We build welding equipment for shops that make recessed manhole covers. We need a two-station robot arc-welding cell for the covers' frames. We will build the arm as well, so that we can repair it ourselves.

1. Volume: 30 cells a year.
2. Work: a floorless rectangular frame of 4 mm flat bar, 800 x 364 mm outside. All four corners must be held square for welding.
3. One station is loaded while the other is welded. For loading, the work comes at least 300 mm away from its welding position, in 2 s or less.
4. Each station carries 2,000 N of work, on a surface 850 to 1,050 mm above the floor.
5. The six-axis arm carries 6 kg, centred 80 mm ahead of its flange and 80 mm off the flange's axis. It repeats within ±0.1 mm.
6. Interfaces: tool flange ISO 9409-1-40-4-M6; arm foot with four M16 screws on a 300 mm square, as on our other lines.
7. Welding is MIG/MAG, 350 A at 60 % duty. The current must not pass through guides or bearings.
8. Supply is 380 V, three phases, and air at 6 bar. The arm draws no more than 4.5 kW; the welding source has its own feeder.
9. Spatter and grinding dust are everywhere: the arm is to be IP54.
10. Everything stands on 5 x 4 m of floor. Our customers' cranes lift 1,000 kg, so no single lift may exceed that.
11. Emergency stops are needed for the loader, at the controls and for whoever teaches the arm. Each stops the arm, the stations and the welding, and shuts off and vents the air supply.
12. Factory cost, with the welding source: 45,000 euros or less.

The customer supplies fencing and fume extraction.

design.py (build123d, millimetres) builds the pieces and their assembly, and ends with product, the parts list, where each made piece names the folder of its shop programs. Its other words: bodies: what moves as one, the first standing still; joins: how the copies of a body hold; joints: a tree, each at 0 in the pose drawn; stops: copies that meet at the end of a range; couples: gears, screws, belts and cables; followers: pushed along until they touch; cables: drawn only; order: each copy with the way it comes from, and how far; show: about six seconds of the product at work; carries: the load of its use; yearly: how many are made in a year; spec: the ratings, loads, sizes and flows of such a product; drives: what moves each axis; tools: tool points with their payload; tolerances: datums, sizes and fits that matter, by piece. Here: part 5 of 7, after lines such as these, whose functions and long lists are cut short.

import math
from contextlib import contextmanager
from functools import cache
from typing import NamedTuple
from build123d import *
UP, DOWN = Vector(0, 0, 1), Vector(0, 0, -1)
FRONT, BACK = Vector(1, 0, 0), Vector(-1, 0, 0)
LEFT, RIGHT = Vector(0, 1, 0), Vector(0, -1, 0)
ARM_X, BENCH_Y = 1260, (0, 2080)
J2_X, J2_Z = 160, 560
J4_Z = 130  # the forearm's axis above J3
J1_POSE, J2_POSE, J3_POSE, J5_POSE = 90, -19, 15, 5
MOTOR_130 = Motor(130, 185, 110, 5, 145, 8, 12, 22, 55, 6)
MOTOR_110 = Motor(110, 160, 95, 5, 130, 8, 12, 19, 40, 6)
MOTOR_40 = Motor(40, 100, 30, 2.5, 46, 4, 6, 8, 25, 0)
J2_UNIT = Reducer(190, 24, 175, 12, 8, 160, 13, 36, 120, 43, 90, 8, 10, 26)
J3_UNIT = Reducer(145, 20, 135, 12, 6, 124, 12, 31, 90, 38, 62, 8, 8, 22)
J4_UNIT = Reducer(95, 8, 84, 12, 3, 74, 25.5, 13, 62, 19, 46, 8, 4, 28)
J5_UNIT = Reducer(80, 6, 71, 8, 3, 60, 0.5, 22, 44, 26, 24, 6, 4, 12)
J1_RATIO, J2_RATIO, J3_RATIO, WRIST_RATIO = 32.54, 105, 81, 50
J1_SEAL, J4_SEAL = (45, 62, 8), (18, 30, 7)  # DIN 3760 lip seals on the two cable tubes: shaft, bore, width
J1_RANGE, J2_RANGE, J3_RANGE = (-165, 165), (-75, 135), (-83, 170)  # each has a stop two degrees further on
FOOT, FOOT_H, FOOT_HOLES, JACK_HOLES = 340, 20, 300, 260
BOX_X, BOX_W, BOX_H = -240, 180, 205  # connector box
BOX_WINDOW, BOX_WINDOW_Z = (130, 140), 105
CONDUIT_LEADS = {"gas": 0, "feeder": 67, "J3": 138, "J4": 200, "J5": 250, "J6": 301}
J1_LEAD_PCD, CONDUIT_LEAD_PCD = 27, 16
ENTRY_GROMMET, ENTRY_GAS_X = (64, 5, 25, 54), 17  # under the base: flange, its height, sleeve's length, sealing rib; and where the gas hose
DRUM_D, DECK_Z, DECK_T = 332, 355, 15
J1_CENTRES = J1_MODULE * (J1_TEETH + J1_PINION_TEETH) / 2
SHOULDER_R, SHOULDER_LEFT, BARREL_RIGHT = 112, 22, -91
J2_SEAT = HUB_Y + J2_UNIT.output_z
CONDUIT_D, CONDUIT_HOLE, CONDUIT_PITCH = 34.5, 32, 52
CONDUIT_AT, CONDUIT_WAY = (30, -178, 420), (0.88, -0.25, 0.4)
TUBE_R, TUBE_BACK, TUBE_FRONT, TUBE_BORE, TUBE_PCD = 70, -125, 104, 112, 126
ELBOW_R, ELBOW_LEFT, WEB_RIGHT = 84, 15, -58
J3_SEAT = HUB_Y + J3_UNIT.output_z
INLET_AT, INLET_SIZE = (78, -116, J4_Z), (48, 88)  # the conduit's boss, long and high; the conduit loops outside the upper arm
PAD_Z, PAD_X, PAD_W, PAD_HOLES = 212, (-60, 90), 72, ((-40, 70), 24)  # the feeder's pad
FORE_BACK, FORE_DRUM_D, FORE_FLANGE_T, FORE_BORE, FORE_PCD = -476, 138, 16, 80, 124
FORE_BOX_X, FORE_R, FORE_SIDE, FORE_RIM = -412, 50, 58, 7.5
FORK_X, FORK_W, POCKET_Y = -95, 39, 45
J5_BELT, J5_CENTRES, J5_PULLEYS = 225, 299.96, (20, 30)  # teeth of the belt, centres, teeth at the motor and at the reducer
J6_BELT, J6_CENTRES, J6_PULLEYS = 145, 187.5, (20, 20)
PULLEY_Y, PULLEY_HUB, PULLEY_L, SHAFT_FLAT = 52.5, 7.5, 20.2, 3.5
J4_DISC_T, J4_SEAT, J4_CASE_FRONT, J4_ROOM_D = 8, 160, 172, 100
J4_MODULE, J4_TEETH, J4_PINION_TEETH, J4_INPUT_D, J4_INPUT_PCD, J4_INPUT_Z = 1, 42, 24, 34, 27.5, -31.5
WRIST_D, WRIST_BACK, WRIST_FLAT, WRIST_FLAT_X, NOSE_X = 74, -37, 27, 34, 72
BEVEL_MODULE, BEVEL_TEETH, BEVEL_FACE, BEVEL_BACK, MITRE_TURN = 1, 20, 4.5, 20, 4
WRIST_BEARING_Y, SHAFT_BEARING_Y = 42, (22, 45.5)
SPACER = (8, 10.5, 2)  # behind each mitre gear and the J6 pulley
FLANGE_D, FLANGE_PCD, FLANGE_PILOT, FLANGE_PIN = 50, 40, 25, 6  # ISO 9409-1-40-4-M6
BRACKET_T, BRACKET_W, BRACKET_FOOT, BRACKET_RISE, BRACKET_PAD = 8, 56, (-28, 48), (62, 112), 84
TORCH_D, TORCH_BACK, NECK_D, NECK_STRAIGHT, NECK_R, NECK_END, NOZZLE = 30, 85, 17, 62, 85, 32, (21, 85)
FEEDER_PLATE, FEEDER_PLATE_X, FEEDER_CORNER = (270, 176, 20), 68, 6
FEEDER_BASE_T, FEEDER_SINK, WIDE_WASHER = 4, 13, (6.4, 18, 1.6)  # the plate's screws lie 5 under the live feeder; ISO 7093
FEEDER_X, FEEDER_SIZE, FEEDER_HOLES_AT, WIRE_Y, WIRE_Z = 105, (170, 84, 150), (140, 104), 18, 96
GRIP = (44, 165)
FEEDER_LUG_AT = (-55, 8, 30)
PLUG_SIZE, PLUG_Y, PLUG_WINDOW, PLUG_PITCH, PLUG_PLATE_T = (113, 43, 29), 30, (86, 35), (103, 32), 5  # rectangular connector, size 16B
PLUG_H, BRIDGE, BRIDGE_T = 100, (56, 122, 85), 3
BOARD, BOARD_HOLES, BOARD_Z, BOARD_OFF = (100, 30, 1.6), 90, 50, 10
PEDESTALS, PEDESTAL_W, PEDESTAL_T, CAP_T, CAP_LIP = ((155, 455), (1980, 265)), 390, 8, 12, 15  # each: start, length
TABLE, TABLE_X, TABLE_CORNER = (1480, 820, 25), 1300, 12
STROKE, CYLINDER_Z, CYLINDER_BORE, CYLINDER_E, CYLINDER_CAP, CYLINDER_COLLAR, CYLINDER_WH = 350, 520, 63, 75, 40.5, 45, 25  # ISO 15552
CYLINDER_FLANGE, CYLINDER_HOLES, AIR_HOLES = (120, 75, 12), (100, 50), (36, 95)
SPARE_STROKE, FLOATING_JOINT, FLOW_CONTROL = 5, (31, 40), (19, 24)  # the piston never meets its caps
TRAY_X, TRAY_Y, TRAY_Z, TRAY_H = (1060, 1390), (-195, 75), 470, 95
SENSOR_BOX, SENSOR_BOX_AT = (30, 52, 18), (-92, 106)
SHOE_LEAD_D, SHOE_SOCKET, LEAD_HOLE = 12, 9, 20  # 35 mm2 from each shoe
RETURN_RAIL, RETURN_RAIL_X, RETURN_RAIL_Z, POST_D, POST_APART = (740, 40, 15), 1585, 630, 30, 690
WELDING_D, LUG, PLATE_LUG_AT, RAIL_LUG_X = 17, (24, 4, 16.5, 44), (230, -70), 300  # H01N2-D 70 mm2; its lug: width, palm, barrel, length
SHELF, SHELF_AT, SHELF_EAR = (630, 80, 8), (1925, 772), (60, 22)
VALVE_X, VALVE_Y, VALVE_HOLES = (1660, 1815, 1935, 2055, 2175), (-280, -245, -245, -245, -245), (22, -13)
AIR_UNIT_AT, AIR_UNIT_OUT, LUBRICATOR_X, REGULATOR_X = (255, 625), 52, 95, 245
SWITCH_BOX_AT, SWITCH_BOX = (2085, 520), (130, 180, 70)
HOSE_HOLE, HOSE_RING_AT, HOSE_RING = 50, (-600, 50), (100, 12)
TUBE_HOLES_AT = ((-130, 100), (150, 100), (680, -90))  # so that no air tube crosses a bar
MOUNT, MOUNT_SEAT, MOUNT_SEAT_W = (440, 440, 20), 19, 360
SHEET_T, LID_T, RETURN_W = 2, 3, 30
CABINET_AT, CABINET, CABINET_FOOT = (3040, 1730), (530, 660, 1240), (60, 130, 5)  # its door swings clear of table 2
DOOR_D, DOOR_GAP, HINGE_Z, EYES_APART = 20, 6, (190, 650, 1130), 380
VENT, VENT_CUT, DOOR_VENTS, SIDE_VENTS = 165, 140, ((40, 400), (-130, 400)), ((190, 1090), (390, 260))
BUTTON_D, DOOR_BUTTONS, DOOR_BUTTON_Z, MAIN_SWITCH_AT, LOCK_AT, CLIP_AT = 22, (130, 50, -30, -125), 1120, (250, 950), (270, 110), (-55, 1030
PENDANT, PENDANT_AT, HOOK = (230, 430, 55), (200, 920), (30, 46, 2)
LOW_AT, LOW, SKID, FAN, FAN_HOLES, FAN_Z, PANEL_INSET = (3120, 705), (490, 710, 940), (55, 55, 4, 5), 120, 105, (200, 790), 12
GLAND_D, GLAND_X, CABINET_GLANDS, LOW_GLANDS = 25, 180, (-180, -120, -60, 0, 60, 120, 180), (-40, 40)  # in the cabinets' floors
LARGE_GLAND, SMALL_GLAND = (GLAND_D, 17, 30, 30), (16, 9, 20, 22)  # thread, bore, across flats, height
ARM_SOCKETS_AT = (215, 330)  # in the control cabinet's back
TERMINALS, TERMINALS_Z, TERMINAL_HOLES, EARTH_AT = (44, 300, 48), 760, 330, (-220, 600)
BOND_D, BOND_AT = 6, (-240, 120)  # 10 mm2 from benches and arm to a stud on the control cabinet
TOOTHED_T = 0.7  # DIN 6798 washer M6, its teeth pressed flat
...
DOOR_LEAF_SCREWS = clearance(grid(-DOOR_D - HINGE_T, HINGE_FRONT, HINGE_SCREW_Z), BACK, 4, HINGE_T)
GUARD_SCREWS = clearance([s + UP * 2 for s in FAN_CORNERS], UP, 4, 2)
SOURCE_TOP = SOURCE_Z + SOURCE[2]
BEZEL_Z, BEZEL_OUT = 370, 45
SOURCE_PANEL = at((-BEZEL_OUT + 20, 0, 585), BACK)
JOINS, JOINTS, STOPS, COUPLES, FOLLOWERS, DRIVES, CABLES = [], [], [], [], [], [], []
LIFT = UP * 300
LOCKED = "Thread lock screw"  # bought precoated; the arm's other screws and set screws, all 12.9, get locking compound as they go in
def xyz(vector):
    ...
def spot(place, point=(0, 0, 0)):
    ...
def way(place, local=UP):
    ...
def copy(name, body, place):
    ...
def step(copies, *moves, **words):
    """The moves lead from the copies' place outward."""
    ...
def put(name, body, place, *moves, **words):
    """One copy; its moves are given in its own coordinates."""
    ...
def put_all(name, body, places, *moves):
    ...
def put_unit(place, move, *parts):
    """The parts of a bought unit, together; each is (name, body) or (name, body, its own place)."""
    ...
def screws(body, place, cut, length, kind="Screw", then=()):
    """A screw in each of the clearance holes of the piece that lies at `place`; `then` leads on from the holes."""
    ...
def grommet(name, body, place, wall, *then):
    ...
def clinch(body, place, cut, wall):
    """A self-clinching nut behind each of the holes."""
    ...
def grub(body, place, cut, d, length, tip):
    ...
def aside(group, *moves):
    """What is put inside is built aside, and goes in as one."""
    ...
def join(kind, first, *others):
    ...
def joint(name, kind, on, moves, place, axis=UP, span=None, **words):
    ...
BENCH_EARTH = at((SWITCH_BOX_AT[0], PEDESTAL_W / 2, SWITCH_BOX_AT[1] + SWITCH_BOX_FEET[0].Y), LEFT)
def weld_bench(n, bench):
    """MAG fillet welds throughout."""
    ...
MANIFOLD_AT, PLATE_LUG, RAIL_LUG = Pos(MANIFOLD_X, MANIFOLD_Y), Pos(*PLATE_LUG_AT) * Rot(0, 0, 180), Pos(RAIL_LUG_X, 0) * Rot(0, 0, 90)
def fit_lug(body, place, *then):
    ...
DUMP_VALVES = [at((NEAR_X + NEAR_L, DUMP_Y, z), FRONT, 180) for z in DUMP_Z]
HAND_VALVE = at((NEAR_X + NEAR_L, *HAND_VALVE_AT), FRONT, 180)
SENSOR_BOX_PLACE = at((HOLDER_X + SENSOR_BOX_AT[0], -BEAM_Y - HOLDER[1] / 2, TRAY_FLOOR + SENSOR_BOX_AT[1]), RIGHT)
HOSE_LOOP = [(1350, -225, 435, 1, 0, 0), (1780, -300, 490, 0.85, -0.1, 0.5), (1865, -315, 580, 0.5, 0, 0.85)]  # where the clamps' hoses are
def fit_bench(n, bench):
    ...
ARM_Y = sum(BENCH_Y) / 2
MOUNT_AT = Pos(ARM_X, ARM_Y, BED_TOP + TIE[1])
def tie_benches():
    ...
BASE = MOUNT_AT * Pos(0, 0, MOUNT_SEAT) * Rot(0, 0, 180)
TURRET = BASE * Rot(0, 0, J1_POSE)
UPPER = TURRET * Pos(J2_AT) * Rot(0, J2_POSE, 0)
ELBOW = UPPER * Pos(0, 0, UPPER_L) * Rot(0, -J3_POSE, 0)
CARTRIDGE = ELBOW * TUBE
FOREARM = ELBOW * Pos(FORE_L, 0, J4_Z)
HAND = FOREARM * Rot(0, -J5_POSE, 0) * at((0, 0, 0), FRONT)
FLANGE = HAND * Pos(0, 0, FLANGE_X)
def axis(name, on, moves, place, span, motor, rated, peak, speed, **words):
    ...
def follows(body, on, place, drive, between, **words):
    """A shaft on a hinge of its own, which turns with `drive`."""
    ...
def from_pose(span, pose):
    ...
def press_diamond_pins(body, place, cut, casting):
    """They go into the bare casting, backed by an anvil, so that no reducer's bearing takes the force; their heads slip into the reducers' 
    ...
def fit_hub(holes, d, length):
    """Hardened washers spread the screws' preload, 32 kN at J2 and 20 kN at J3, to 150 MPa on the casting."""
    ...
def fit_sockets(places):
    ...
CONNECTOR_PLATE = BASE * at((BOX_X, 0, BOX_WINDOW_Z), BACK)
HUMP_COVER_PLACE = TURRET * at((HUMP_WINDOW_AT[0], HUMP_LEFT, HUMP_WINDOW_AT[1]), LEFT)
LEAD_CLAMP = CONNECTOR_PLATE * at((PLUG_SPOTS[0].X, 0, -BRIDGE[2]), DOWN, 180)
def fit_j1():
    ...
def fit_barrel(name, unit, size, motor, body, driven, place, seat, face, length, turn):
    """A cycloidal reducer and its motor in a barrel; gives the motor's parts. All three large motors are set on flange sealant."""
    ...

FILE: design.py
def fit_j4():
    motor_at, unit_at = CARTRIDGE * Pos(J4_MOTOR_AT), CARTRIDGE * Pos(0, 0, J4_SEAT)
    rotor_at = motor_at * Rot(0, 0, 180 / J4_PINION_TEETH)
    with aside("J4 motor", way(CARTRIDGE) * 150):
        motor = put_unit(motor_at, LIFT, ("Motor 40", "elbow"), ("Rotor 40", "J4 rotor", rotor_at))
        pinion = put("J4 pinion", "J4 rotor", rotor_at, UP * 40)
        grub("J4 rotor", rotor_at, J4_PINION_SET, 4, 4, SHAFT_FLAT)
        disc = put("J4 motor disc", "elbow", CARTRIDGE, UP * 50)
        screws("elbow", motor_at, motor_holes(MOTOR_40)[0], 12)
        tube = put("J4 tube", "elbow", CARTRIDGE * Pos(0, 0, J4_MOTOR_AT.Z), UP * 40)
        join("glue", tube, disc)  # retaining compound
    put("J4 case", "elbow", CARTRIDGE, UP * 120)  # motor, disc, case, reducer and ring are set on flange sealant
    for port in J4_PORTS:
        put("Grease plug", "elbow", CARTRIDGE * at(port.spots[0] - port.way, port.way), UP * 150)
    screws("elbow", CARTRIDGE, J4_CASE_SCREWS, 70)
    with aside("J4 reducer", way(CARTRIDGE) * 120):
        _, output, shaft = put_unit(unit_at, LIFT, ("J4 reducer", "elbow"), ("J4 output", "forearm"), ("J4 input", "J4 input"))
        wheel = put("J4 gear", "J4 input", CARTRIDGE, DOWN * 30)
        screws("J4 input", CARTRIDGE, J4_GEAR_SCREWS, 12)
    screws("elbow", unit_at, case_screws(J4_UNIT), 14)
    join("press", put("J4 ring", "forearm", CARTRIDGE, UP * 40), put("J4 lip seal", "forearm", CARTRIDGE * at((0, 0, J4_SEAL_X + J4_SEAL[2]), DOWN), DOWN * 40))
    screws("forearm", CARTRIDGE, J4_RING_SCREWS, 12)
    axis("J4", "elbow", "forearm", unit_at, (-180, 180), motor, 20, 55, 330)
    follows("J4 input", "elbow", unit_at, "J4", [shaft, output], ratio=-WRIST_RATIO, unit=True)
    follows("J4 rotor", "elbow", motor_at, "J4 input", [pinion, wheel], ratio=-J4_TEETH / J4_PINION_TEETH)


def fit_pulley(body, place, teeth):
    pulley = put(f"Pulley {teeth}", body, place, UP * 40)
    grub(body, place, PULLEY_SET, 4, 4, SHAFT_FLAT)
    return pulley


def fit_belt(name, out, centres, pulleys, driven, wheel):
    """The motor on its slotted plate, and the belt to the pulley `wheel`."""
    seat = FOREARM * at(BACK * centres + out * POCKET_Y, out)
    rotor_at = seat * Rot(0, 0, pulley_turns(pulleys, centres)[0])
    with aside(f"{name} motor", way(seat) * 150):
        motor = put_unit(seat, LIFT, ("Motor 40", "forearm", seat * Rot(0, 0, 180)), ("Rotor 40", f"{name} rotor", rotor_at))
        put("Motor plate", "forearm", seat, UP * 40)
        screws("forearm", seat, PLATE_SCREWS, 8, LOCKED)
        pulley = fit_pulley(f"{name} rotor", rotor_at * Pos(0, 0, PULLEY_Y - POCKET_Y), pulleys[0])
    screws("forearm", seat, PLATE_SLOTS, 8, LOCKED)
    # The endless belt is slipped over the pulleys while the motor is slid back
    belt = step([copy(f"{name} belt", "forearm", seat * Pos(0, 0, PULLEY_Y - POCKET_Y + (PULLEY_HUB + PULLEY_L) / 2))], in_place="wound")[0]
    follows(f"{name} rotor", "forearm", seat, driven, [wheel, pulley], belt=belt)
    return motor


def fit_wrist():
    put("Forearm", "forearm", FOREARM)
    put("Wrist", "wrist", HAND, UP * 120)
    unit_at = FOREARM * at((0, -CAP_TOP, 0), LEFT)
    outward = FOREARM * at((0, 0, 0), RIGHT, pulley_turns(J5_PULLEYS, J5_CENTRES)[1])
    with aside("J5 reducer", way(outward) * 80):
        _, output, shaft = put_unit(unit_at, LIFT, ("J5 reducer", "forearm"), ("J5 output", "wrist", HAND * at((0, CAP_TOP, 0), RIGHT)), ("J5 input", "J5 input", outward * at((0, 0, CAP_TOP), DOWN)))
        j5_wheel = fit_pulley("J5 input", outward * Pos(0, 0, PULLEY_Y), J5_PULLEYS[1])
    screws("forearm", unit_at, clearance(case_ring(J5_UNIT, (0, 0, 0), DOWN), DOWN, J5_UNIT.screw, 0), 12)
    screws("wrist", HAND, J5_OUTPUT_HOLES, 12)
    follows("J5 input", "forearm", outward, "J5", [shaft, output], ratio=-WRIST_RATIO, unit=True)
    side, cheek = HAND * at((0, 0, 0), RIGHT), FOREARM * at((0, 0, 0), LEFT)
    shaft_at = cheek * Rot(0, 0, pulley_turns(J6_PULLEYS, J6_CENTRES)[1])
    with aside("bevel shaft", way(side) * 100):
        trunnion = put("Trunnion", "wrist", side)
        bevel_shaft = put("Bevel shaft", "J6 shaft", shaft_at, UP * 80)
        for z, move in zip(SHAFT_BEARING_Y, (DOWN, UP)):
            inner, outer = put_unit(side * Pos(0, 0, z), move * 40, ("Bearing 688 inner", "J6 shaft"), ("Bearing 688 outer", "wrist"))
            join("press", inner, bevel_shaft)
            join("press", outer, trunnion)
        put("Spacer", "J6 shaft", shaft_at * Pos(0, 0, BEVEL_BACK), DOWN * 30)
        mitre = put("Mitre gear", "J6 shaft", shaft_at, DOWN * 30)
        grub("J6 shaft", shaft_at, BEVEL_SET, 4, 4, SHAFT_FLAT)
    screws("wrist", side, TRUNNION_SCREWS, 10)
    inner, outer = put_unit(side * Pos(0, 0, WRIST_BEARING_Y), UP * 60, ("Bearing 6805 inner", "wrist"), ("Bearing 6805 outer", "forearm"))
    join("press", inner, trunnion)
    join("press", outer, put("Bearing cap", "forearm", cheek, UP * 60))
    screws("forearm", cheek, CAP_SCREWS, 12)
    put("Spacer", "J6 shaft", shaft_at * Pos(0, 0, PULLEY_Y - SPACER[2]), UP * 40)
    j6_wheel = put(f"Pulley {J6_PULLEYS[1]}", "J6 shaft", shaft_at * Pos(0, 0, PULLEY_Y), UP * 40)
    grub("J6 shaft", shaft_at * Pos(0, 0, PULLEY_Y), PULLEY_SET, 4, 4, SHAFT_FLAT)
    nose, input_at = HAND * Pos(0, 0, NOSE_X), HAND * Rot(0, 0, MITRE_TURN)
    with aside("J6 reducer", way(HAND) * 120):
        _, output, shaft = put_unit(nose, LIFT, ("J6 reducer", "wrist"), ("J6 output", "flange"), ("J6 input", "J6 input", input_at * Pos(0, 0, NOSE_X)))
        put("Spacer", "J6 input", input_at * Pos(0, 0, BEVEL_BACK), DOWN * 30)
        mate = put("Mitre gear", "J6 input", input_at, DOWN * 30)
        grub("J6 input", input_at, BEVEL_SET, 4, 4, SHAFT_FLAT)
    put("Nose cap", "wrist", HAND, UP * 50)
    screws("wrist", HAND, NOSE_SCREWS, 20)
    put("Tool flange", "flange", HAND, UP * 30)
    screws("flange", HAND, J6_OUTPUT_HOLES, 10)
    follows("J6 input", "wrist", nose, "J6", [shaft, output], ratio=-WRIST_RATIO, unit=True)
    follows("J6 shaft", "wrist", side, "J6 input", [mitre, mate], ratio=-1)
    axis("J5", "forearm", "wrist", FOREARM * at((0, 0, 0), RIGHT), (-130 - J5_POSE, 130 - J5_POSE), fit_belt("J5", RIGHT, J5_CENTRES, J5_PULLEYS, "J5 input", j5_wheel), 16, 34, 360)
    axis("J6", "wrist", "flange", FLANGE, (-360, 360), fit_belt("J6", LEFT, J6_CENTRES, J6_PULLEYS, "J6 shaft", j6_wheel), 6, 18, 600, **{"with": "J5"})


def fit_torch():
    join("press", put("Dowel", "flange", FLANGE * Pos(FLANGE_PCD / 2, 0, BRACKET_T - 16), UP * 30), "Tool flange-1")
    with aside("torch", way(FLANGE) * 40):
        bracket = put("Torch bracket", "flange", FLANGE)
        join("press", bracket, put("Pilot plug", "flange", FLANGE, DOWN * 30))
        for name, s in zip(("Dowel", "Diamond pin"), SENSOR_PIN_HOLES.spots):
            join("press", bracket, put(name, "flange", FLANGE * SENSOR * Pos(s + DOWN * BRACKET_T), UP * 30))
        put("Collision sensor", "flange", FLANGE * SENSOR, UP * 40)
        screws("flange", FLANGE, SENSOR_SCREWS, 16)
        torch = FLANGE * TORCH
        tip = torch * NECK_TIP * at((0, 0, 0), FRONT)
        body = put_unit(torch, UP * 80, ("Torch body", "flange"), ("Torch nut", "flange", torch * at((28, 0, 0), FRONT)), ("Torch neck", "flange"), ("Torch nut", "flange", tip), ("Torch nozzle", "flange", tip))[0]
        join("clamp", body, put("Torch saddle", "flange", torch, UP * 40))
        screws("flange", torch, SADDLE_SCREWS, 20)
    screws("flange", FLANGE, BRACKET_SCREWS, 16)


FEEDER = ELBOW * Pos(FEEDER_X, WIRE_Y, PAD_Z + PLATE_TOP)

GUIDE = TURRET * Pos(GUIDE_SPOTS[0].X - GUIDE_SCREWS.spots[0].X, GUIDE_SPOTS[0].Y, J2_Z)
OUTLETS = [ELBOW * at(cut.spots[0], cut.way) for cut in ELBOW_OUTLETS]
CONDUIT_ENDS = TURRET * at(CONDUIT_AT, CONDUIT_WAY), ELBOW * at(INLET_AT, RIGHT, 90)
FEEDER_LUG = FEEDER * at(FEEDER_LUG_AT, RIGHT, 180)


def build_arm():
    with aside("arm", UP * 1000):
        fit_j1()
        shoulder = TURRET * Pos(J2_AT)
        motor = fit_barrel("J2", J2_UNIT, 130, MOTOR_130, "turret", "upper arm", shoulder, J2_SEAT, SHOULDER_LEFT, 35, -90)
        axis("J2", "turret", "upper arm", shoulder * at((0, 0, 0), LEFT), from_pose(J2_RANGE, J2_POSE), motor, 410, 1030, 175)
        put_all("Grease plug", "turret", [TURRET * at(s, LEFT) for s in J2_PORTS.spots], UP * 20)
        with aside("upper arm", way(UPPER, RIGHT) * 200):
            press_diamond_pins("upper arm", UPPER, UPPER_PINS, put("Upper arm", "upper arm", UPPER))
            for s in RING_THREADS.spots:
                join("press", *(put(name, "upper arm", UPPER * at(s, LEFT), UP * 40) for name in ("Screw M16x25", "Stop ring")))
        fit_hub(J2_OUTPUT_HOLES, J2_UNIT.output_screw, 40)
        with aside("elbow", way(ELBOW, LEFT) * 300):
            elbow = put("Elbow", "elbow", ELBOW)
            put_all("Grease plug", "elbow", [ELBOW * at(s, LEFT) for s in J3_PORTS.spots], UP * 20)
            for outlet in OUTLETS:
                grommet("Small grommet", "elbow", outlet, elbow)  # its lead is sealed in with neutral-cure silicone
            motor = fit_barrel("J3", J3_UNIT, 110, MOTOR_110, "elbow", "upper arm", ELBOW, J3_SEAT, ELBOW_LEFT, 35, 180)
            axis("J3", "upper arm", "elbow", ELBOW * at((0, 0, 0), RIGHT), from_pose(J3_RANGE, J3_POSE), motor, 165, 410, 185)
            fit_j4()
            tail = ELBOW * at(J4_AT + FRONT * TUBE_BACK, BACK)
            put("Tail cap", "elbow", tail, UP * 40)
            screws("elbow", tail, TAIL_SCREWS, 12, "Bright screw")
        fit_hub(J3_OUTPUT_HOLES, J3_UNIT.output_screw, 35)
        with aside("forearm", way(ELBOW, FRONT) * 60):
            fit_wrist()
        screws("forearm", FOREARM, FORE_FLANGE_HOLES, 25, "Bright screw")
        for out in (RIGHT, LEFT):
            put("Belt cover", "forearm", FOREARM * at(out * FORE_SIDE, out), UP * 40)  # on flange sealant
            screws("forearm", FOREARM * at(out * FORE_SIDE, out), COVER_HOLES, 12, "Bright screw")
        for body, link, plug, end in zip(("turret", "elbow"), (TURRET, ELBOW), (TURRET_PLUG, ELBOW_PLUG), CONDUIT_ENDS):
            put("Screw plug", body, link * at(plug.spots[0], plug.way), UP * 16)
            put("Conduit flange", body, end, UP * 20)
            screws(body, end, CONDUIT_SCREWS, 12)
    for s in FOOT_SPOTS:
        put("Washer", "frame", BASE * Pos(s), UP * 45, FRONT * s.X)
        screws("frame", BASE * Pos(0, 0, 3), clearance([s], UP, 16, FOOT_H), 40, then=[FRONT * s.X])
    guide = put("Wire guide", "turret", GUIDE, LEFT * 300)
    grommet("Small grommet", "turret", GUIDE * Pos(GUIDE_EYE.spots[0]), guide, LEFT * 300)
    grommet("Cable grommet", "turret", GUIDE * Pos(WELDING_EYE.spots[0]), guide, LEFT * 300)
    screws("turret", GUIDE, GUIDE_SCREWS, 12, LOCKED)
    shelf = ELBOW * Pos(FEEDER_PLATE_X, 0, PAD_Z)
    put("Feeder plate", "elbow", shelf)
    put_all("Wide washer", "elbow", [shelf * Pos(s + DOWN * FEEDER_SINK) for s in FEEDER_PLATE_SCREWS.spots], UP * 30)
    screws("elbow", shelf * Pos(0, 0, WIDE_WASHER[2]), FEEDER_PLATE_SCREWS, 20, LOCKED)
    put_unit(FEEDER, LIFT, ("Wire feeder", "elbow"), ("Feeder button", "elbow", FEEDER * at(FEEDER_BUTTON.spots[0], FRONT)))
    put("Torch plug", "elbow", FEEDER * at(FEEDER_OUTLET.spots[0], FRONT), UP * 20)
    screws("elbow", FEEDER, FEEDER_SCREWS, 16)
    fit_lug("elbow", FEEDER_LUG, DOWN * 200)
    put("Welding plug", "frame", at((*COUPLING_AT, COUPLING[0] / 2), FRONT), FRONT * 1500)
    hood = ELBOW * Pos(0, 0, PAD_Z + PLATE_TOP)
    put("Feeder hood", "elbow", hood, RIGHT * 300)
    screws("elbow", hood, HOOD_SCREWS, 14, LOCKED, then=[FRONT * 400])
    fit_torch()


def fit_control(body, place, *parts):
    """A unit for a 22 mm hole, and its nut."""
    unit = put_unit(place, UP * 80, *[part if isinstance(part, tuple) else (part, body) for part in parts])
    put("Panel nut", body, place, DOWN * 60)
    return unit


def fit_button(body, place, colour):
    fit_control(body, place, *(("Stop body", "Stop head", "Stop disc") if colour == "stop" else ("Button body", f"{colour} button")))


def fit_earth_nut(body, stud, travel):
    put("Toothed washer", body, stud, UP * travel)
    put("Earth nut", body, stud * Pos(0, 0, TOOTHED_T), UP * travel)


def weld_cabinet(place, size, shell, floor, roof, glands, seats):
    """Plug welds in the laps; gives the shell and the floor."""
    shell = put(shell, "frame", place)
    clinch("frame", place, seats, shell)
    lids = [put(name, "frame", place * at((size[0] / 2, 0, z), inward), DOWN * 100) for name, z, inward in ((floor, 0, UP), (roof, size[2], DOWN))]
    join("weld", shell, *lids)
    entries = [place * Pos(size[0] / 2 + GLAND_X, y, LID_T) for y in glands]
    put_all("Cable gland", "frame", entries, UP * 40, BACK * 600)
    put_all("Gland nut", "frame", [entry * at((0, 0, -LID_T), DOWN) for entry in entries], UP * 40)
    screws("frame", place, earth_stud(size), 16, "Button screw")
    fit_earth_nut("frame", place * at((size[0] - SHEET_T, *EARTH_AT), BACK), 600)
    return shell, lids[0]


def hang_door(place):
    front = lambda y, z, turn=90: place * at((-DOOR_D, y, z), BACK, turn)
    face, lock = place * at((-DOOR_D, 0, CABINET[2] / 2), FRONT), front(*LOCK_AT, 0)
    with aside("door", RIGHT * 20, BACK * 100):
        door = put("Cabinet door", "door", face)
        clinch("door", face, DOOR_SEATS, door)
        stud = face * Pos(DOOR_STUD_SEAT.spots[0])
        join("press", door, put("Earth stud", "door", stud, DOWN * 30))
        fit_earth_nut("door", stud * Pos(0, 0, SHEET_T), 30)
        join("snap", door, *put_all("Filter vent", "door", [front(*s, -90) for s in DOOR_VENTS], UP * 40))
        for y, colour in zip(DOOR_BUTTONS, ("Black", "Red", "White", "stop")):
            fit_button("door", front(y, DOOR_BUTTON_Z), colour)
        fit_control("door", front(*MAIN_SWITCH_AT), "Main switch")
        barrel, spindle = fit_control("door", lock, "Lock barrel", ("Lock spindle", "lock"))
        put("Lock cam", "lock", lock, DOWN * 30)  # its screw is left out
        put("Cable clip", "door", front(*CLIP_AT, 0), UP * 40)
        screws("door", front(*CLIP_AT, 0), CLIP_SCREW, 8, "Button screw")
    for z in HINGE_Z:
        hinge = place * Pos(0, SIDE_Y, z)
        leaves = put_unit(hinge, Vector(-30, -30, 0), ("Fixed leaf", "frame"), ("Door leaf", "door"))
        screws("frame", hinge, FIXED_LEAF_SCREWS, 10, "Button screw")
        screws("door", hinge, DOOR_LEAF_SCREWS, 10, "Button screw")
    joint("door", "hinge", "frame", "door", hinge * Pos(HINGE_PIN), UP, (0, 180), after={"lock": 90}, holds_by="hand")
    joint("lock", "hinge", "door", "lock", lock, UP, (0, 90), holds_by=[barrel, spindle])
    STOPS.extend([{"joint": "door", "at": 180, "between": leaves[::-1]}, *({"joint": "lock", "at": end, "between": [spindle, barrel]} for end in (0, 90))])


CABINET_PLACE, GLANDS_X = Pos(*CABINET_AT, CABINET_FOOT[1]), CABINET[0] / 2 + GLAND_X


def build_control_cabinet():
    place = CABINET_PLACE
    with aside("control cabinet", UP * 1500):
        shell, floor = weld_cabinet(place, CABINET, "Cabinet shell", "Cabinet floor", "Cabinet roof", CABINET_GLANDS, HINGE_SEATS)
        for turn in (0, 180):
            join("weld", put("Cabinet foot", "frame", place * Pos(CABINET[0] / 2, 0, -CABINET_FOOT[1]) * Rot(0, 0, turn) * Pos(0, SIDE_Y + 18), DOWN * 100), floor)
        side = lambda x, z: place * at((x, SIDE_Y, z), RIGHT)
        hook = put("Pendant hook", "frame", side(*PENDANT_AT), UP * 40)
        join("weld", hook, shell)
        grommet("Small grommet", "frame", place * at(PENDANT_LEAD.spots[0] + LEFT * SHEET_T, LEFT), shell, UP * 100, BACK * 400)
        eyes = [place * Pos(CABINET[0] / 2, s.Y, CABINET[2]) for s in EYE_HOLES.spots]
        put_all("Eye bolt", "frame", eyes, UP * 60)
        for eye in eyes:
            put("Eye nut", "frame", eye * at((0, 0, -LID_T), DOWN), UP * 60, BACK * 400)
        rail = place * at((CABINET[0] - SHEET_T, 0, TERMINALS_Z), BACK)
        with aside("terminals", way(rail) * 600):
            join("clamp", put("DIN rail", "frame", rail), put("Terminal strip", "frame", rail, LEFT * 350))
        screws("frame", place, TERMINAL_SCREWS, 8, "Button screw")
        put_all("Rail nut", "frame", [rail * Pos(s) for s in DIN_RAIL_SCREWS.spots], UP * 600)
        screws("frame", place, BOND_SCREW, 16, "Button screw", then=[BACK * 600])
        fit_earth_nut("frame", place * at((CABINET[0], *BOND_AT), FRONT), 30)
        clinch("frame", place, SOCKET_SEATS, shell)
        fit_sockets([place * socket for socket in ARM_SOCKETS])
        join("snap", shell, *put_all("Filter vent", "frame", [side(*s) for s in SIDE_VENTS], UP * 40))
        hang_door(place)
    hung = side(*PENDANT_AT) * Pos(0, HOOK[2], HOOK[2])
    face = hung * Pos(0, 0, PENDANT[2])
    parts = (("Pendant", hung), ("Pendant screen", face), ("Pendant keys", face), ("Pendant strap", hung * Pos(-0.38 * PENDANT[0], 0)), ("Pendant stop", face * Pos(70, -70, -4)),
             *(("Pendant button", face * Pos(x, -70)) for x in (-70, -30, 10)))
    pendant = step([copy(name, "frame", own) for name, own in parts], UP * 17, RIGHT * 80)[0]
    join("rests", pendant, hook)


def build_transformer_cabinet():
    place = Pos(*LOW_AT, SKID[1])
    with aside("transformer cabinet", UP * 1500):
        _, floor = weld_cabinet(place, LOW, "Low shell", "Low floor", "Low roof", LOW_GLANDS, PANEL_SEATS)
        join("weld", floor, *put_all("Low skid", "frame", [place * at((LOW[0] / 2, y, -SKID[1] / 2), FRONT) for y in pair(LOW[1] - 100)], BACK * 100))
        for fan in FANS:
            put("Fan", "frame", place * at(fan + LEFT * SHEET_T, RIGHT), DOWN * 100, BACK * 400)
            put("Fan guard", "frame", place * at(fan, RIGHT), UP * 20)
            screws("frame", place * at(fan, RIGHT), GUARD_SCREWS, 12, "Button screw")
        put("Transformer", "frame", place * Pos(LOW[0] / 2, 0, LID_T), UP * 60, BACK * 500)
        screws("frame", place * Pos(LOW[0] / 2, 0), TRANSFORMER_SCREWS, 16)
        panel = place * at((0, 0, LOW[2] / 2), BACK)
        with aside("low panel", BACK * 60):
            stud = panel * at(PANEL_STUD_SEAT.spots[0], DOWN)
            join("press", put("Low panel", "frame", panel), put("Earth stud", "frame", stud, DOWN * 30))
            fit_earth_nut("frame", stud * Pos(0, 0, SHEET_T), 30)
        screws("frame", panel, PANEL_SCREWS, 8, "Button screw")


def place_source():
    place = Pos(*SOURCE_AT)
    panel = place * SOURCE_PANEL
    put_unit(place, UP * 1000, ("Source case", "frame"), ("Source bezel", "frame"), ("Source panel", "frame", panel), ("Source keys", "frame", panel * Pos(0, -145)),
             *[(part, "frame", panel * Pos(x, y)) for y in (35, 108) for part, x in (("Source knob", -32), ("Source display", 0))],
             *[("Source button", "frame", panel * Pos(x, -133, 3)) for x in (-48, 12, 42)], ("Source lever", "frame", place * at((-BEZEL_OUT - 8, -105, BEZEL_Z - 5), BACK)),
             *[("Source castor", "frame", place * Pos(s)) for s in grid((70, SOURCE[0] - 60), pair(SOURCE[1] - 50), 0)],
             *[("Source eye", "frame", place * Pos(s)) for s in ((45, -110, SOURCE_TOP), (SOURCE[0] - 90, 110, SOURCE_TOP))])


def build_stand():
    place = Pos(*STAND_AT)
    with aside("button stand", UP * 1000):
        foot = put("Stand foot", "frame", place)
        post = put("Stand post", "frame", place * Pos(0, 0, STAND_H - STAND_POST_L / 2))
        floor = put("Stand floor", "frame", place * Pos(0, 0, STAND_H))
        join("weld", post, foot, floor)
        grommet("Cable grommet", "frame", place * Pos(0, 0, STAND_H + SHEET_T), floor)
        for cut in STAND_SEATS:
            clinch("frame", place * Pos(0, 0, STAND_H), cut, floor)
        top = place * Pos(0, 0, STAND_H + STAND_BOX[2])
        with aside("button box", UP * 60):
            put("Stand box", "frame", top * Rot(180, 0, 0))
            for s, colour in zip(STAND_SPOTS, ("Green", "Green", "Green", "stop", "Red", "Green")):
                fit_button("frame", top * Pos(s), colour)
        for cut in STAND_SCREWS:
            screws("frame", top * Rot(180, 0, 0), cut, 8, "Button screw")


BENCHES = [Pos(0, y) for y in BENCH_Y]
for number, bench_at in enumerate(BENCHES, 1):
    with aside(f"bench {number}", UP * 1200):
        weld_bench(number, bench_at)
tie_benches()
for number, bench_at in enumerate(BENCHES, 1):
    fit_bench(number, bench_at)
build_arm()
build_control_cabinet()
build_transformer_cabinet()
place_source()
build_stand()


# ================================================================ cables and hoses
EARTH, SHEATH, CONTROL, AIR = "yellow green plastic", "black rubber", "#8d9094 plastic", "#1d3fd0 plastic"
FLOOR = Location()


def cable(d, finish, *runs):
    """Each run is a body, the frame of its points, and the points; a point of six figures brings its direction."""
    points = [(body, spot(place, p[:3]), way(place, p[3:]) if p[3:] else None) for body, place, *run in runs for p in run]
    legs = [(b[1] - a[1]).normalized() for a, b in zip(points, points[1:])]
    through = [[body, xyz(p), xyz((heading or before + after).normalized())] for (body, p, heading), before, after in zip(points, legs[:1] + legs, legs + legs[-1:])]
    CABLES.append({"d": d, "finish": finish, "through": through})


def backward(points):
    return [(*p[:3], *(-v for v in p[3:])) for p in points[::-1]]


def beside(points, u, v):
    """The way of one lead in a bundle, u and v off its middle."""
    return [(*spot(at(p[:3], p[3:]), (u, v, 0)), *p[3:]) for p in points]


def from_source(k, d):
    """From the back of the welding source along the floor, over the transformer's leads and out between the cabinets."""
    x, y, out = SOURCE_AT[0] + SOURCE[0], SOURCE_AT[1], 18 * k
    lane = COUPLING_AT[1] + out
    return ("frame", FLOOR, (x, y + 100 - 60 * k, 150, 1, 0, 0), (x + 120 + out, y + 330, d / 2, 0, 1, 0), (x + 120 + out, 900, d / 2, 0, 1, 0),
            (3850, lane, 16 + d / 2, -1, 0, 0), (3500, lane, d / 2, -1, 0, 0), (2950, lane, d / 2, -1, 0, 0))


def run_arm_cables():
    """The leads are torsion-rated robot cable, good for 360 degrees a metre, and are laid untwisted with J1 and J4 at zero. Through J1 they are held only
    at the bridge or the entry grommet and where they leave the hump, 600 or more apart: 275 degrees a metre. Through J4 they lie free for 650, in a loop: 280 degrees a metre."""
    socket_x, socket_z = BOX_X + 14 - PLUG_PLATE_T, BOX_WINDOW_Z + PLUG_SPOTS[0].X
    through_j1 = lambda p: [("frame", BASE, (p.X, p.Y, 170, 0, 0, 1)), ("turret", TURRET, (p.X, p.Y, DECK_Z, 0, 0, 1))]

    def from_sockets(name):
        """Each lead parts behind the bridge, to both sockets; it is drawn to the nearer."""
        p = J1_WAYS[name][0]
        return [("frame", BASE, (socket_x, math.copysign(PLUG_Y - 8, p.Y), socket_z - p.X, 1, 0, 0)), ("frame", LEAD_CLAMP, *[(p.X, p.Y, z, 0, 0, 1) for z in (-LEAD_GRIP, 80)]), *through_j1(p)]

    gland = lambda k: ("turret", HUMP_COVER_PLACE * Pos(HUMP_GLAND_THREADS.spots[k]), (0, 0, -14, 0, 0, 1), (0, 0, SMALL_GLAND[3], 0, 0, 1))
    cable(J1_WAYS["J1"][1], SHEATH, *from_sockets("J1"), ("turret", TURRET, (-4, -50, 420, -0.2, -1, 0.4), (-36, -80, 424, -1, 0, -0.1), (-69, -45, 412, 0, 1, -0.1)), gland(0),
          ("turret", TURRET, (-100, 94, 400, -1, 0.2, -0.2), (-134, 96, 430, 0, 0, 1), (-100, J1_CENTRES, 464, 1, 0, 0), (-66, J1_CENTRES, 464, 1, 0, 0)))
    cable(J1_WAYS["J2"][1], SHEATH, *from_sockets("J2"), ("turret", TURRET, (6, -50, 392, -0.1, -1, 0), (-32, -90, 376, -1, 0, 0), (-69, -45, 380, 0, 1, 0.1)), gland(1),
          ("turret", TURRET, (-76, 150, 400, 0.1, 1, 0.1), (-20, 200, 412, 1, 0.1, 0.1), (110, 190, 425, 1, -0.5, 0.2), (J2_X, 148, 484, 0, 0, 1)))
    for s in (-1, 1):  # from the battery board's two plugs to the encoders' pins
        cable(3, "red rubber", ("frame", BASE, (BOX_X + BOARD_OFF + 7, s * 35, BOX_WINDOW_Z + BOARD_Z, 1, 0, 0), (BOX_X + 45, 12 + s * 21, 135, 0, 1 - s, -1), (socket_x, PLUG_Y + 4 * s, socket_z + 20, -1, 0, 0)))
    # The welding lead goes up the middle of J1, and from the turret to the feeder in free air
    coupling = lambda x: (COUPLING_AT[0] + x, COUPLING_AT[1], COUPLING[0] / 2, -1, 0, 0)
    cable(WELDING_D, SHEATH, from_source(0, WELDING_D), ("frame", FLOOR, coupling(COUPLING[1])))
    cable(WELDING_D, SHEATH, ("frame", FLOOR, coupling(0)), ("frame", BASE, (-130, 0, WELDING_D / 2 - BASE.position.Z, 1, 0, 0), (0, 0, -MOUNT[2] - 10, 0, 0, 1)), *through_j1(Vector(0, 0, 0)),
          ("turret", TURRET, (-22, -52, 412, -0.55, -0.83, 0), (-88, -66, 398, -0.85, 0.5, -0.3)),
          ("turret", TURRET * at(WELDING_GLAND.spots[0], LEFT), (0, 0, -40, 0, 0, 1), (0, 0, LARGE_GLAND[3], 0, 0, 1)),
          ("turret", TURRET, (-120, 160, 460, 0, 0.1, 1), (-20, 95, 545, 1, -0.2, 0.1)), ("turret", GUIDE * Pos(WELDING_EYE.spots[0]), (0, 0, -10, 0, 0, 1), (0, 0, 10, 0, 0, 1)),
          ("upper arm", UPPER, (-330, 170, 330, -0.3, 0.1, 1)), ("elbow", ELBOW, (-270, 110, 170, 0.5, -0.3, 1)), ("elbow", FEEDER_LUG, (LUG[3], 0, -LUG[2] / 2 - 0.5, -1, 0, 0)))
    # The conduit, corrugated polyurethane of 29 bore for moving bends of R60, carries the other leads and the gas hose past J2 and J3; it slides in the upper arm
    conduit = [("turret", CONDUIT_ENDS[0], (0, 0, 2, 0, 0, 1), (0, 0, 30, 0, 0, 1)),
               ("upper arm", UPPER, (22, -205, -20, 0.25, 0.05, 1), (14, -178, 75, -0.15, 0.45, 1), (0, -140, 190, 0, 0, 1), (0, -140, 410, 0, 0, 1), (-4, -178, 494, -0.2, -1, 1)),
               ("elbow", ELBOW, (0, -240, 40, 0.55, 0, 1)), ("elbow", CONDUIT_ENDS[1], (0, 0, 25, 0, 0, -1), (0, 0, 2, 0, 0, -1))]
    cable(CONDUIT_D, "black plastic", *conduit)
    hump = ("turret", TURRET, (-8, -55, 415, -0.4, -0.9, 0), (-38, -140, 396, 0.1, -1, -0.1))

    def to_elbow(name):
        u, v, _ = ring((0, 0, 0), UP, CONDUIT_LEAD_PCD, [CONDUIT_LEADS[name]])[0]
        return [(body, place, *beside(points, u, v)) for body, place, *points in (hump, *conduit)]

    def in_elbow(name, y, z):
        return [*from_sockets(name), *to_elbow(name), ("elbow", ELBOW, (INLET_AT[0], y - 36, J4_Z + z, 0, 1, 0), (30, y, J4_Z + z, -1, 0.1, 0))]

    out_of = lambda k: ("elbow", OUTLETS[k], (0, 0, -14, 0, 0, 1), (0, 0, 6, 0, 0, 1))
    feeder_back, (gas, gas_d) = -FEEDER_SIZE[0] / 2, J1_WAYS["gas"]
    cable(gas_d, "#2455c8 plastic", ("frame", BASE, *[(ENTRY_GAS_X, 0, z, 0, 0, 1) for z in (-BASE.position.Z, ENTRY_GROMMET[1])]), *through_j1(gas), *to_elbow("gas"),
          ("elbow", OUTLETS[2], (0, 0, -5, 0, 0, 1), (0, 0, 2, 0, 0, 1)),
          ("elbow", ELBOW, (45, -84, 203, -1, 0, 0), (-110, -84, 150, -1, 0, -0.3), (-190, -40, 170, 0, 0.3, 1), (-90, 5, 262, 1, 0, 0.1)), ("elbow", FEEDER, (feeder_back, -12, 30, 1, 0, 0)))
    cable(J1_WAYS["J3"][1], SHEATH, *in_elbow("J3", -42, -2), ("elbow", ELBOW, (-40, -25, J4_Z - 2, -1, 0.3, 0)), out_of(0), ("elbow", ELBOW, (-120, 124, 45, 0, 0, -1), (-66, 124, 0, 1, 0, 0)))
    cable(J1_WAYS["feeder"][1], SHEATH, *in_elbow("feeder", -36, 8), ("elbow", ELBOW, (-45, -14, J4_Z + 12, -1, 0.1, 0)), out_of(1), ("elbow", FEEDER, (-125, -63, 70, 1, 0, 0), (-49, -63, 70, 1, 0, 0)))
    x, _, z = SMALL_SOCKET
    cable(J1_WAYS["J4"][1], SHEATH, *in_elbow("J4", -48, -14), ("elbow", ELBOW, (-15, -46, J4_Z - 14, -1, 0, 0), (-38, -23, J4_Z - 12, 0, 1, 0)),
          ("elbow", CARTRIDGE * Pos(J4_MOTOR_AT), (x, 0, z - 28, 0, 0, 1), (x, 0, z - 7, 0, 0, 1)))
    for name, side, centres, out in (("J5", 3.5, J5_CENTRES, -1), ("J6", -3.5, J6_CENTRES, 1)):
        past_j5_motor = [(-J5_CENTRES + dx, 0, -30, 1, 0, 0) for dx in pair(50) if name == "J6"]
        cable(J1_WAYS[name][1], SHEATH, *in_elbow(name, -50, 10 + side),
              ("elbow", ELBOW, (-70, -40, J4_Z + 5 + side, -1, 0.1, 0), (-108, 0, J4_Z + 5 + side, 0, 1, 0), (-70, 36, J4_Z + 14 + side, 1, 0, 0), (65, 0, J4_Z + side, 1, 0, 0)),
              ("forearm", FOREARM, (FORE_BACK + 20, 0, side, 1, 0, 0), *past_j5_motor, (-centres - x, out * (POCKET_Y + z + 7), 0, 1, out * -0.6, 0)))
    # From the control cabinet's two sockets to the base's; and the bonding leads of base and mount plate
    for s, socket, d in zip(PLUG_SPOTS, ARM_SOCKETS, (22, 16)):
        y, ground = ARM_SOCKETS_AT[0] + s.Y / 2, d / 2 - CABINET_FOOT[1]
        cable(d, SHEATH, ("frame", CONNECTOR_PLATE * Pos(s), (0, 0, PLUG_H, 0, 0, 1)), ("frame", FLOOR, (2000, ARM_Y - s.Y, d / 2, 1, 0, 0), (2650 + s.Y, 1160, WELDING_D + d / 2, 0.5, 1, 0)),
              ("frame", CABINET_PLACE, (-60, y, ground, 1, 0, 0), (CABINET[0] + 80, y, ground, 1, 0, 0), (CABINET[0] + 250, y, 120, 0, 0, 1)), ("frame", CABINET_PLACE * socket, (0, 0, PLUG_H, 0, 0, -1)))
    for k, (place, screw, y) in enumerate(((BASE, BASE_EARTH, 130), (MOUNT_AT, MOUNT_EARTH, 210)), 3):
        cable(BOND_D, EARTH, ("frame", place * Pos(screw.spots[0]), (0, 0, 4, 0, 0, 1)), ("frame", MOUNT_AT, (300, y, spot(place, screw.spots[0]).Z - MOUNT_AT.position.Z + 20, 1, 0.2, -0.5)),
              ("frame", FLOOR, (1900, ARM_Y + y + 60, BOND_D / 2, 1, 0, 0), (2560 + 8 * k, 1400, BOND_D / 2, 1, 0.4, 0)), to_earth(k))
    front = FEEDER_SIZE[0] / 2  # the torch's control lead
    cable(6, SHEATH, ("elbow", FEEDER, (front, -25, 62, 1, 0, -0.5), (front + 75, -12, 20, 1, 0.2, 0), (front + 100, 0, WIRE_Z - GRIP[0] / 2, 0, 0, 1)))
    # The torch cable, and the wire's liner, which is cut off under its guide: the drum is left out
    cable(22, SHEATH, ("elbow", FEEDER, (FEEDER_SIZE[0] / 2 + 14 + GRIP[1], 0, WIRE_Z, 1, 0, 0), (375, 30, 45, 0.7, 0.4, -0.65)), ("forearm", FOREARM, (-110, 100, 40, 1, 0.15, -0.7), (10, 100, 15, 1, -0.2, 0.4)),
          ("flange", FLANGE * TORCH, (-150, 0, -65, 0, 0, 1), (-TORCH_BACK, 0, 0, 1, 0, 0)))
    cable(8, "#8b9bb4 plastic", ("elbow", FEEDER, (feeder_back - 30, 0, WIRE_Z, -1, 0, 0), (-245, -100, 35)),
          ("turret", TURRET, (-365, -130, 1100), (-465, -130, 895, 0, 0, -1), (-400, -130, 760), (-215, -125, 735)),
          ("turret", GUIDE * Pos(GUIDE_EYE.spots[0]), (-90, -55, 125, 1, 0.7, 0), (0, 0, 20, 0, 0, -1), (0, 0, -30, 0, 0, -1)))


# The clamps' tubes are flame resistant, with a sheath against spatter. For each pair: its hole in the plate, and its way there
TUBE_HOLES = (HOSE_RING_AT, *TUBE_HOLES_AT)
TUBE_WAYS = [(1, [(-192, 40, 42)]), (0, [(-255, 388, 30), (-420, 320, 20), (-560, 190, 30)]), (1, [(160, 40, 28), (0, 50, 20)]),
             (0, [(145, 392, 25), (-240, 402, 12), (-435, 335, 12), (-590, 190, 30)]), (0, [(-570, -70, 45)]), (0, [(-560, 112, 52)]),
             (2, [(225, 104, 44)]), (2, [(256, -70, 50), (222, -60, 94), (170, 20, 75)]), (3, [(660, -180, 42)])]
TUBE_LANE_Y = 102  # under the plate, between the drive pad and the carriages


def run_clamp_tubes(table, top):
    mouths = [iter(ring((*hole, 0), UP, pcd, count)) for hole, pcd, count in zip(TUBE_HOLES, (24, 10, 10, 10), (8, 4, 4, 2))]
    outlets = iter(MANIFOLD_BACK), iter(MANIFOLD_FRONT)
    for clamp, (hole, corners) in zip(CLAMPS, TUBE_WAYS):
        toward = (Vector(TUBE_HOLES[hole]) - Vector(corners[-1][:2])).normalized()
        for s, port in zip((-1, 1), CLAMP_PORTS):
            (x, y, _), outlet = next(mouths[hole]), spot(Pos(0, 0, -TABLE[2]) * MANIFOLD_AT, next(outlets[hole > 0]))
            over = [tuple(Vector(c) + (Vector(2, 2, 4) * s if j else way(clamp, LEFT * port.Y))) for j, c in enumerate(corners)]
            down = [(x - 28 * toward.X, y - 28 * toward.Y, 48 + 3 * s, *toward), (x, y, 10, 0, 0, -1), (x, y, 6 - TABLE[2], 0, 0, -1)]
            lane = [(u, outlet.Y + TUBE_LANE_Y - 57, outlet.Z, -1, 0, 0) for u in (260, 40, -220) if hole and u < x - 60]
            under = [(x - 30, y, outlet.Z, -1, 0, 0), *lane, (*outlet, -1, 0, 0)] if hole else [(*outlet, 1, 0, 0)]
            cable(6, "white plastic", (table, top * Pos(0, 0, -TABLE[2]) * clamp, (*port, -1, 0, 0)), (table, top, *over, *down, *under))

def run_bench_hoses(n, bench):
    table = f"table {n}"
    run_clamp_tubes(table, bench * Pos(TABLE_X, 0, TABLE_TOP))
    # Valve 0 drives the table. The other four each drive a group of clamps, through two hoses of four tubes that hang in a loop
    port_z = SHELF_AT[1] + SHELF[2] + 11
    valve = lambda k, x, side: (VALVE_X[k] + side * 33.5, VALVE_Y[k] - x, port_z, -side, 0, 0)
    for k, y, inlet in zip((1, 2), (-6, 6), MANIFOLD_INLETS):
        end, (first, *loop) = (VALVE_X[k] + 75, -325, 670, 0, 0, 1), beside(HOSE_LOOP, 0, -y)
        cable(12, AIR, (table, bench * Pos(TABLE_X, 0, TABLE_Z) * MANIFOLD_AT, (*inlet, 1, 0, 0)),
              (table, bench, (1170, y - 95, 885, 1, 0, 0), (1225, y - 95, 830, 0, 0, -1), (1225, y - 95, 760, 0, 0, -1), (1100, y - 95, 650, -1, 0, -0.3), (990, y - 110, 530, 0, -0.3, -1),
               (1080, y - 190, 440, 1, -0.5, -0.2), first), ("frame", bench, *loop, end))
        for v, u in ((2 * k - 1, -2), (2 * k, 2)):
            for x in (-11, 11):
                cable(4, AIR, ("frame", bench, *beside([end], u, x / 5), (VALVE_X[v] + 50 - x / 4, -305, port_z - 18, 0, 0.6, 0.8), valve(v, x, 1)))
    for port, y, x in zip(CYLINDER_PORTS.spots, pair(AIR_HOLES[0]), (-11, 11)):
        z = CYLINDER_Z + AIR_HOLES[1]
        cable(8, AIR, ("frame", bench, (NEAR_X + port.Z, 0, CYLINDER_Z + port.X + FLOW_CONTROL[1], 0, 0, 1), (NEAR_X + port.Z + 30, y, z, 1, 0, 0), (NEAR_X + NEAR_L + 10, y, z, 1, 0, 0),
                       (900, -210 + x, 745, 1, 0, 0), (1500, -215 + x / 2, 750, 1, 0, 0), (1660, -365, 745 + x / 2, 1, 0, 0), (1735 - x / 2, -330, port_z, 0, 1, 0.1), valve(0, x, 1)))
    # A tee in each of these two tubes, left out here, leads to the hand valve
    far, near = pair(AIR_HOLES[0])
    x, z = NEAR_X + NEAR_L + 10, CYLINDER_Z + AIR_HOLES[1]
    cable(8, AIR, ("frame", bench, (x, near, z, 0, 1, 0)), ("frame", bench * HAND_VALVE, (19, -33.5, 11, 0, 1, 0)))
    cable(8, AIR, ("frame", bench, (x, far, z, 0, 0, 1), (x + 5, 40, 722, 0, 1, 0), (x + 5, 150, 722, 0, 1, 0), (x + 5, 187, 690, 0, 0, -1)),
          ("frame", bench * HAND_VALVE, (-22.5, 33.5, 11, 0, -1, 0)))
    # The works' air, 6 bar, is plugged into the filter. The table's air comes from the tee and the clamps' from the second regulator, each through its dump valve.
    # The tees of the clamps' valves are left out
    (x, z), y = AIR_UNIT_AT, -PEDESTAL_W / 2 - AIR_UNIT_OUT
    inlets = [(x + LUBRICATOR_X + 60, y, z - 38, 0, 0, -1), (x + 280, y, z - 200, 1, 0, 0)], [(x + REGULATOR_X + 35, y, z, 1, 0, 0)]
    for dump, inlet in zip(DUMP_VALVES, inlets):
        cable(8, AIR, ("frame", bench, *inlet), ("frame", bench * dump, (0, -62, 11, 0, 1, 0), (0, -33.5, 11, 0, 1, 0)))
    from_dump = lambda k: ("frame", bench * DUMP_VALVES[k], (0, 33.5, 11, 0, 1, 0), (-15, 68, 45, -0.5, 0, 1))
    cable(8, AIR, from_dump(0), ("frame", bench, (700, -140, 620, 0.1, -0.4, 1), (800, y + 25, 752, 1, 0, 0), (1500, y + 15, 756, 1, 0, 0), valve(0, 0, -1)))
    feed = [from_dump(1), ("frame", bench, (715, -150, 690, 0.4, -1, 0.5), (810, y + 10, 742, 1, 0, 0), (1500, y, 745, 1, 0, 0))]
    for k in range(1, len(VALVE_X)):
        tee = ("frame", bench, (VALVE_X[k] - 115, y - 75, 752, 1, 0, 0))
        cable(8, AIR, *feed, tee, ("frame", bench, (VALVE_X[k] - 62, y - 38, port_z, 0, 1, 0.1), valve(k, 0, -1)))
        feed = [tee]


def wire_bench(n, bench):
    table, lug_mouth = f"table {n}", (LUG[3], 0, -LUG[2] / 2 - 0.5)
    behind = lambda d, out: ("frame", bench, (1885 - out, 150, 590, 0, 1, -0.4), (1900 - out, 420 + out, 200, 0.2, 0.3, -1), (2150, 500 + out, d / 2, 1, 0, 0))
    round_the_end = lambda d, out: [("frame", bench, (2520 + out, 300, d / 2, 0, -1, 0), (2520 + out, -350, d / 2, 0, -1, 0))] * (n - 1)
    # The control cable goes by the switch box to the valves and the sensor box, through one short conduit
    x, y, z = SWITCH_BOX_AT[0] - 35, -PEDESTAL_W / 2 - 35, SWITCH_BOX_AT[1] - SWITCH_BOX[1] / 2 - 18
    conduit = [(x, y, z, 0, 0, -1), (x - 62, y - 10, z - 65, -1, 0, 0), (x - 124, y - 20, z, 0, 0, 1), (x - 124, y - 20, SHELF_AT[1] - 90, 0, 0, 1)]
    cable(21, "#a9adb5 plastic", ("frame", bench, *conduit))
    plugs = [(u, v, (u, v - 81, SHELF_AT[1] + 45, 0, -1, 0)) for u, v in zip(VALVE_X, VALVE_Y)]
    plugs.append((VALVE_X[0] + 30, VALVE_Y[0], (VALVE_X[0] + 21, VALVE_Y[0] + 55, SHELF_AT[1] + 45, 1, 0, 0), (VALVE_X[0] + 42, VALVE_Y[0] + 30, SHELF_AT[1] + 45, 0, -1, 0)))
    for k, (u, v, *plug) in enumerate(plugs):
        cable(4, SHEATH, ("frame", bench, *plug, (u + 12, v - 102, SHELF_AT[1] + 10, 0, 0, -1), (u + (x - 124 - u) / 3, v - 55, SHELF_AT[1] - 30 - 3 * k), *backward(conduit)))
    for k, dump in enumerate(DUMP_VALVES):
        cable(4, SHEATH, ("frame", bench * dump, (64, 0, 58, 0, 0, 1), (30, 0, 85 + 5 * k, -1, 0, 0)), ("frame", bench, (790, -190 - 5 * k, 758, 1, 0, 0), (1840, -190 - 5 * k, 758, 1, 0, 0), *backward(conduit)))
    first, *loop = [(u, v - 22, w, *heading) for u, v, w, *heading in HOSE_LOOP]
    cable(6, CONTROL, (table, bench * SENSOR_BOX_PLACE, (0, -SENSOR_BOX[1] / 2, 9, 0, -1, 0)), (table, bench, first), ("frame", bench, *loop, (1875, -345, 680, 0, 0, 1), (1900, -295, 730, 0.5, 1, 0), *backward(conduit)))
    gland_y, terminal_y = CABINET_GLANDS[n - 1], 30 * n - 140
    cable(10, CONTROL, ("frame", bench, *conduit, (x - 150, y + 60, SHELF_AT[1] - 35, 0, 1, 0)), behind(10, 25), *round_the_end(10, 25),
          ("frame", CABINET_PLACE, (0, gland_y, 5 - CABINET_FOOT[1], 1, 0, 0), (GLANDS_X - 110, gland_y, 5 - CABINET_FOOT[1], 1, 0, 0), *up_through(gland_y), terminal(terminal_y, -1)))
    cable(BOND_D, EARTH, ("frame", bench * BENCH_EARTH, (0, 0, 4, 0, 0, 1)), ("frame", bench, (2100, 430, 220, 0.1, 0.4, -1), (2300, 540, BOND_D / 2, 1, 0, 0)), *round_the_end(BOND_D, 42), to_earth(n))
    # The welding current's way back: plate, two shoes, rail, source
    for s, side in zip(TRAY_LEAD_HOLES.spots, (1, -1)):
        y = PLATE_LUG_AT[1] + side * SHOE_LEAD_D / 2
        cable(SHOE_LEAD_D, SHEATH, (table, bench, (s.X, s.Y, SHOE_Z, 0, 0, -1), (s.X, s.Y, TRAY_Z - 5, 0, 0, -1), ((s.X + 1425) / 2, (s.Y + y) / 2, 395 - 8 * side, 1425 - s.X, y - s.Y, 0),
                                    (1425, y, 470, 0, 0, 1), (1425, y, 580, 0, 0, 1), (1335, y, 750, 0, 0, 1), (1335, y, 835, 0, 0, 1), (1395, y, 892, 1, 0, 0.1)),
              (table, bench * Pos(TABLE_X, 0, TABLE_Z) * PLATE_LUG * Pos(0, -side * SHOE_LEAD_D / 2), (*lug_mouth, -1, 0, 0)))
    body, place, *lead = from_source(n, WELDING_D)
    cable(WELDING_D, SHEATH, ("frame", bench * Pos(RETURN_RAIL_X, -BEAM_Y, RETURN_RAIL_Z) * RAIL_LUG, (*lug_mouth, 1, 0, 0)), behind(WELDING_D, 0), *round_the_end(WELDING_D, 0), (body, place, *backward(lead)))


def to_earth(k):
    """A bonding lead's way under the control cabinet, to the stud on its back."""
    (y, z), ground = BOND_AT, BOND_D / 2 - CABINET_FOOT[1]
    return ("frame", CABINET_PLACE, (-80, y + 8 * k, ground, 1, 0, 0), (CABINET[0] + 20, y + 8 * k, ground, 1, 0, 0), (CABINET[0] + 75, y + 8 * k, z - 60, 0, 0, 1), (CABINET[0] + 14, y, z, -1, 0, 0))


def terminal(y, side):
    """A lead's end in the terminal strip, from above (1) or below (-1)."""
    return CABINET[0] - 25, y, TERMINALS_Z + side * TERMINALS[0] / 2, 0, 0, -side


def up_through(gland_y):
    return (GLANDS_X, gland_y, -10, 0, 0, 1), (GLANDS_X, gland_y, 200, 0, 0, 1)
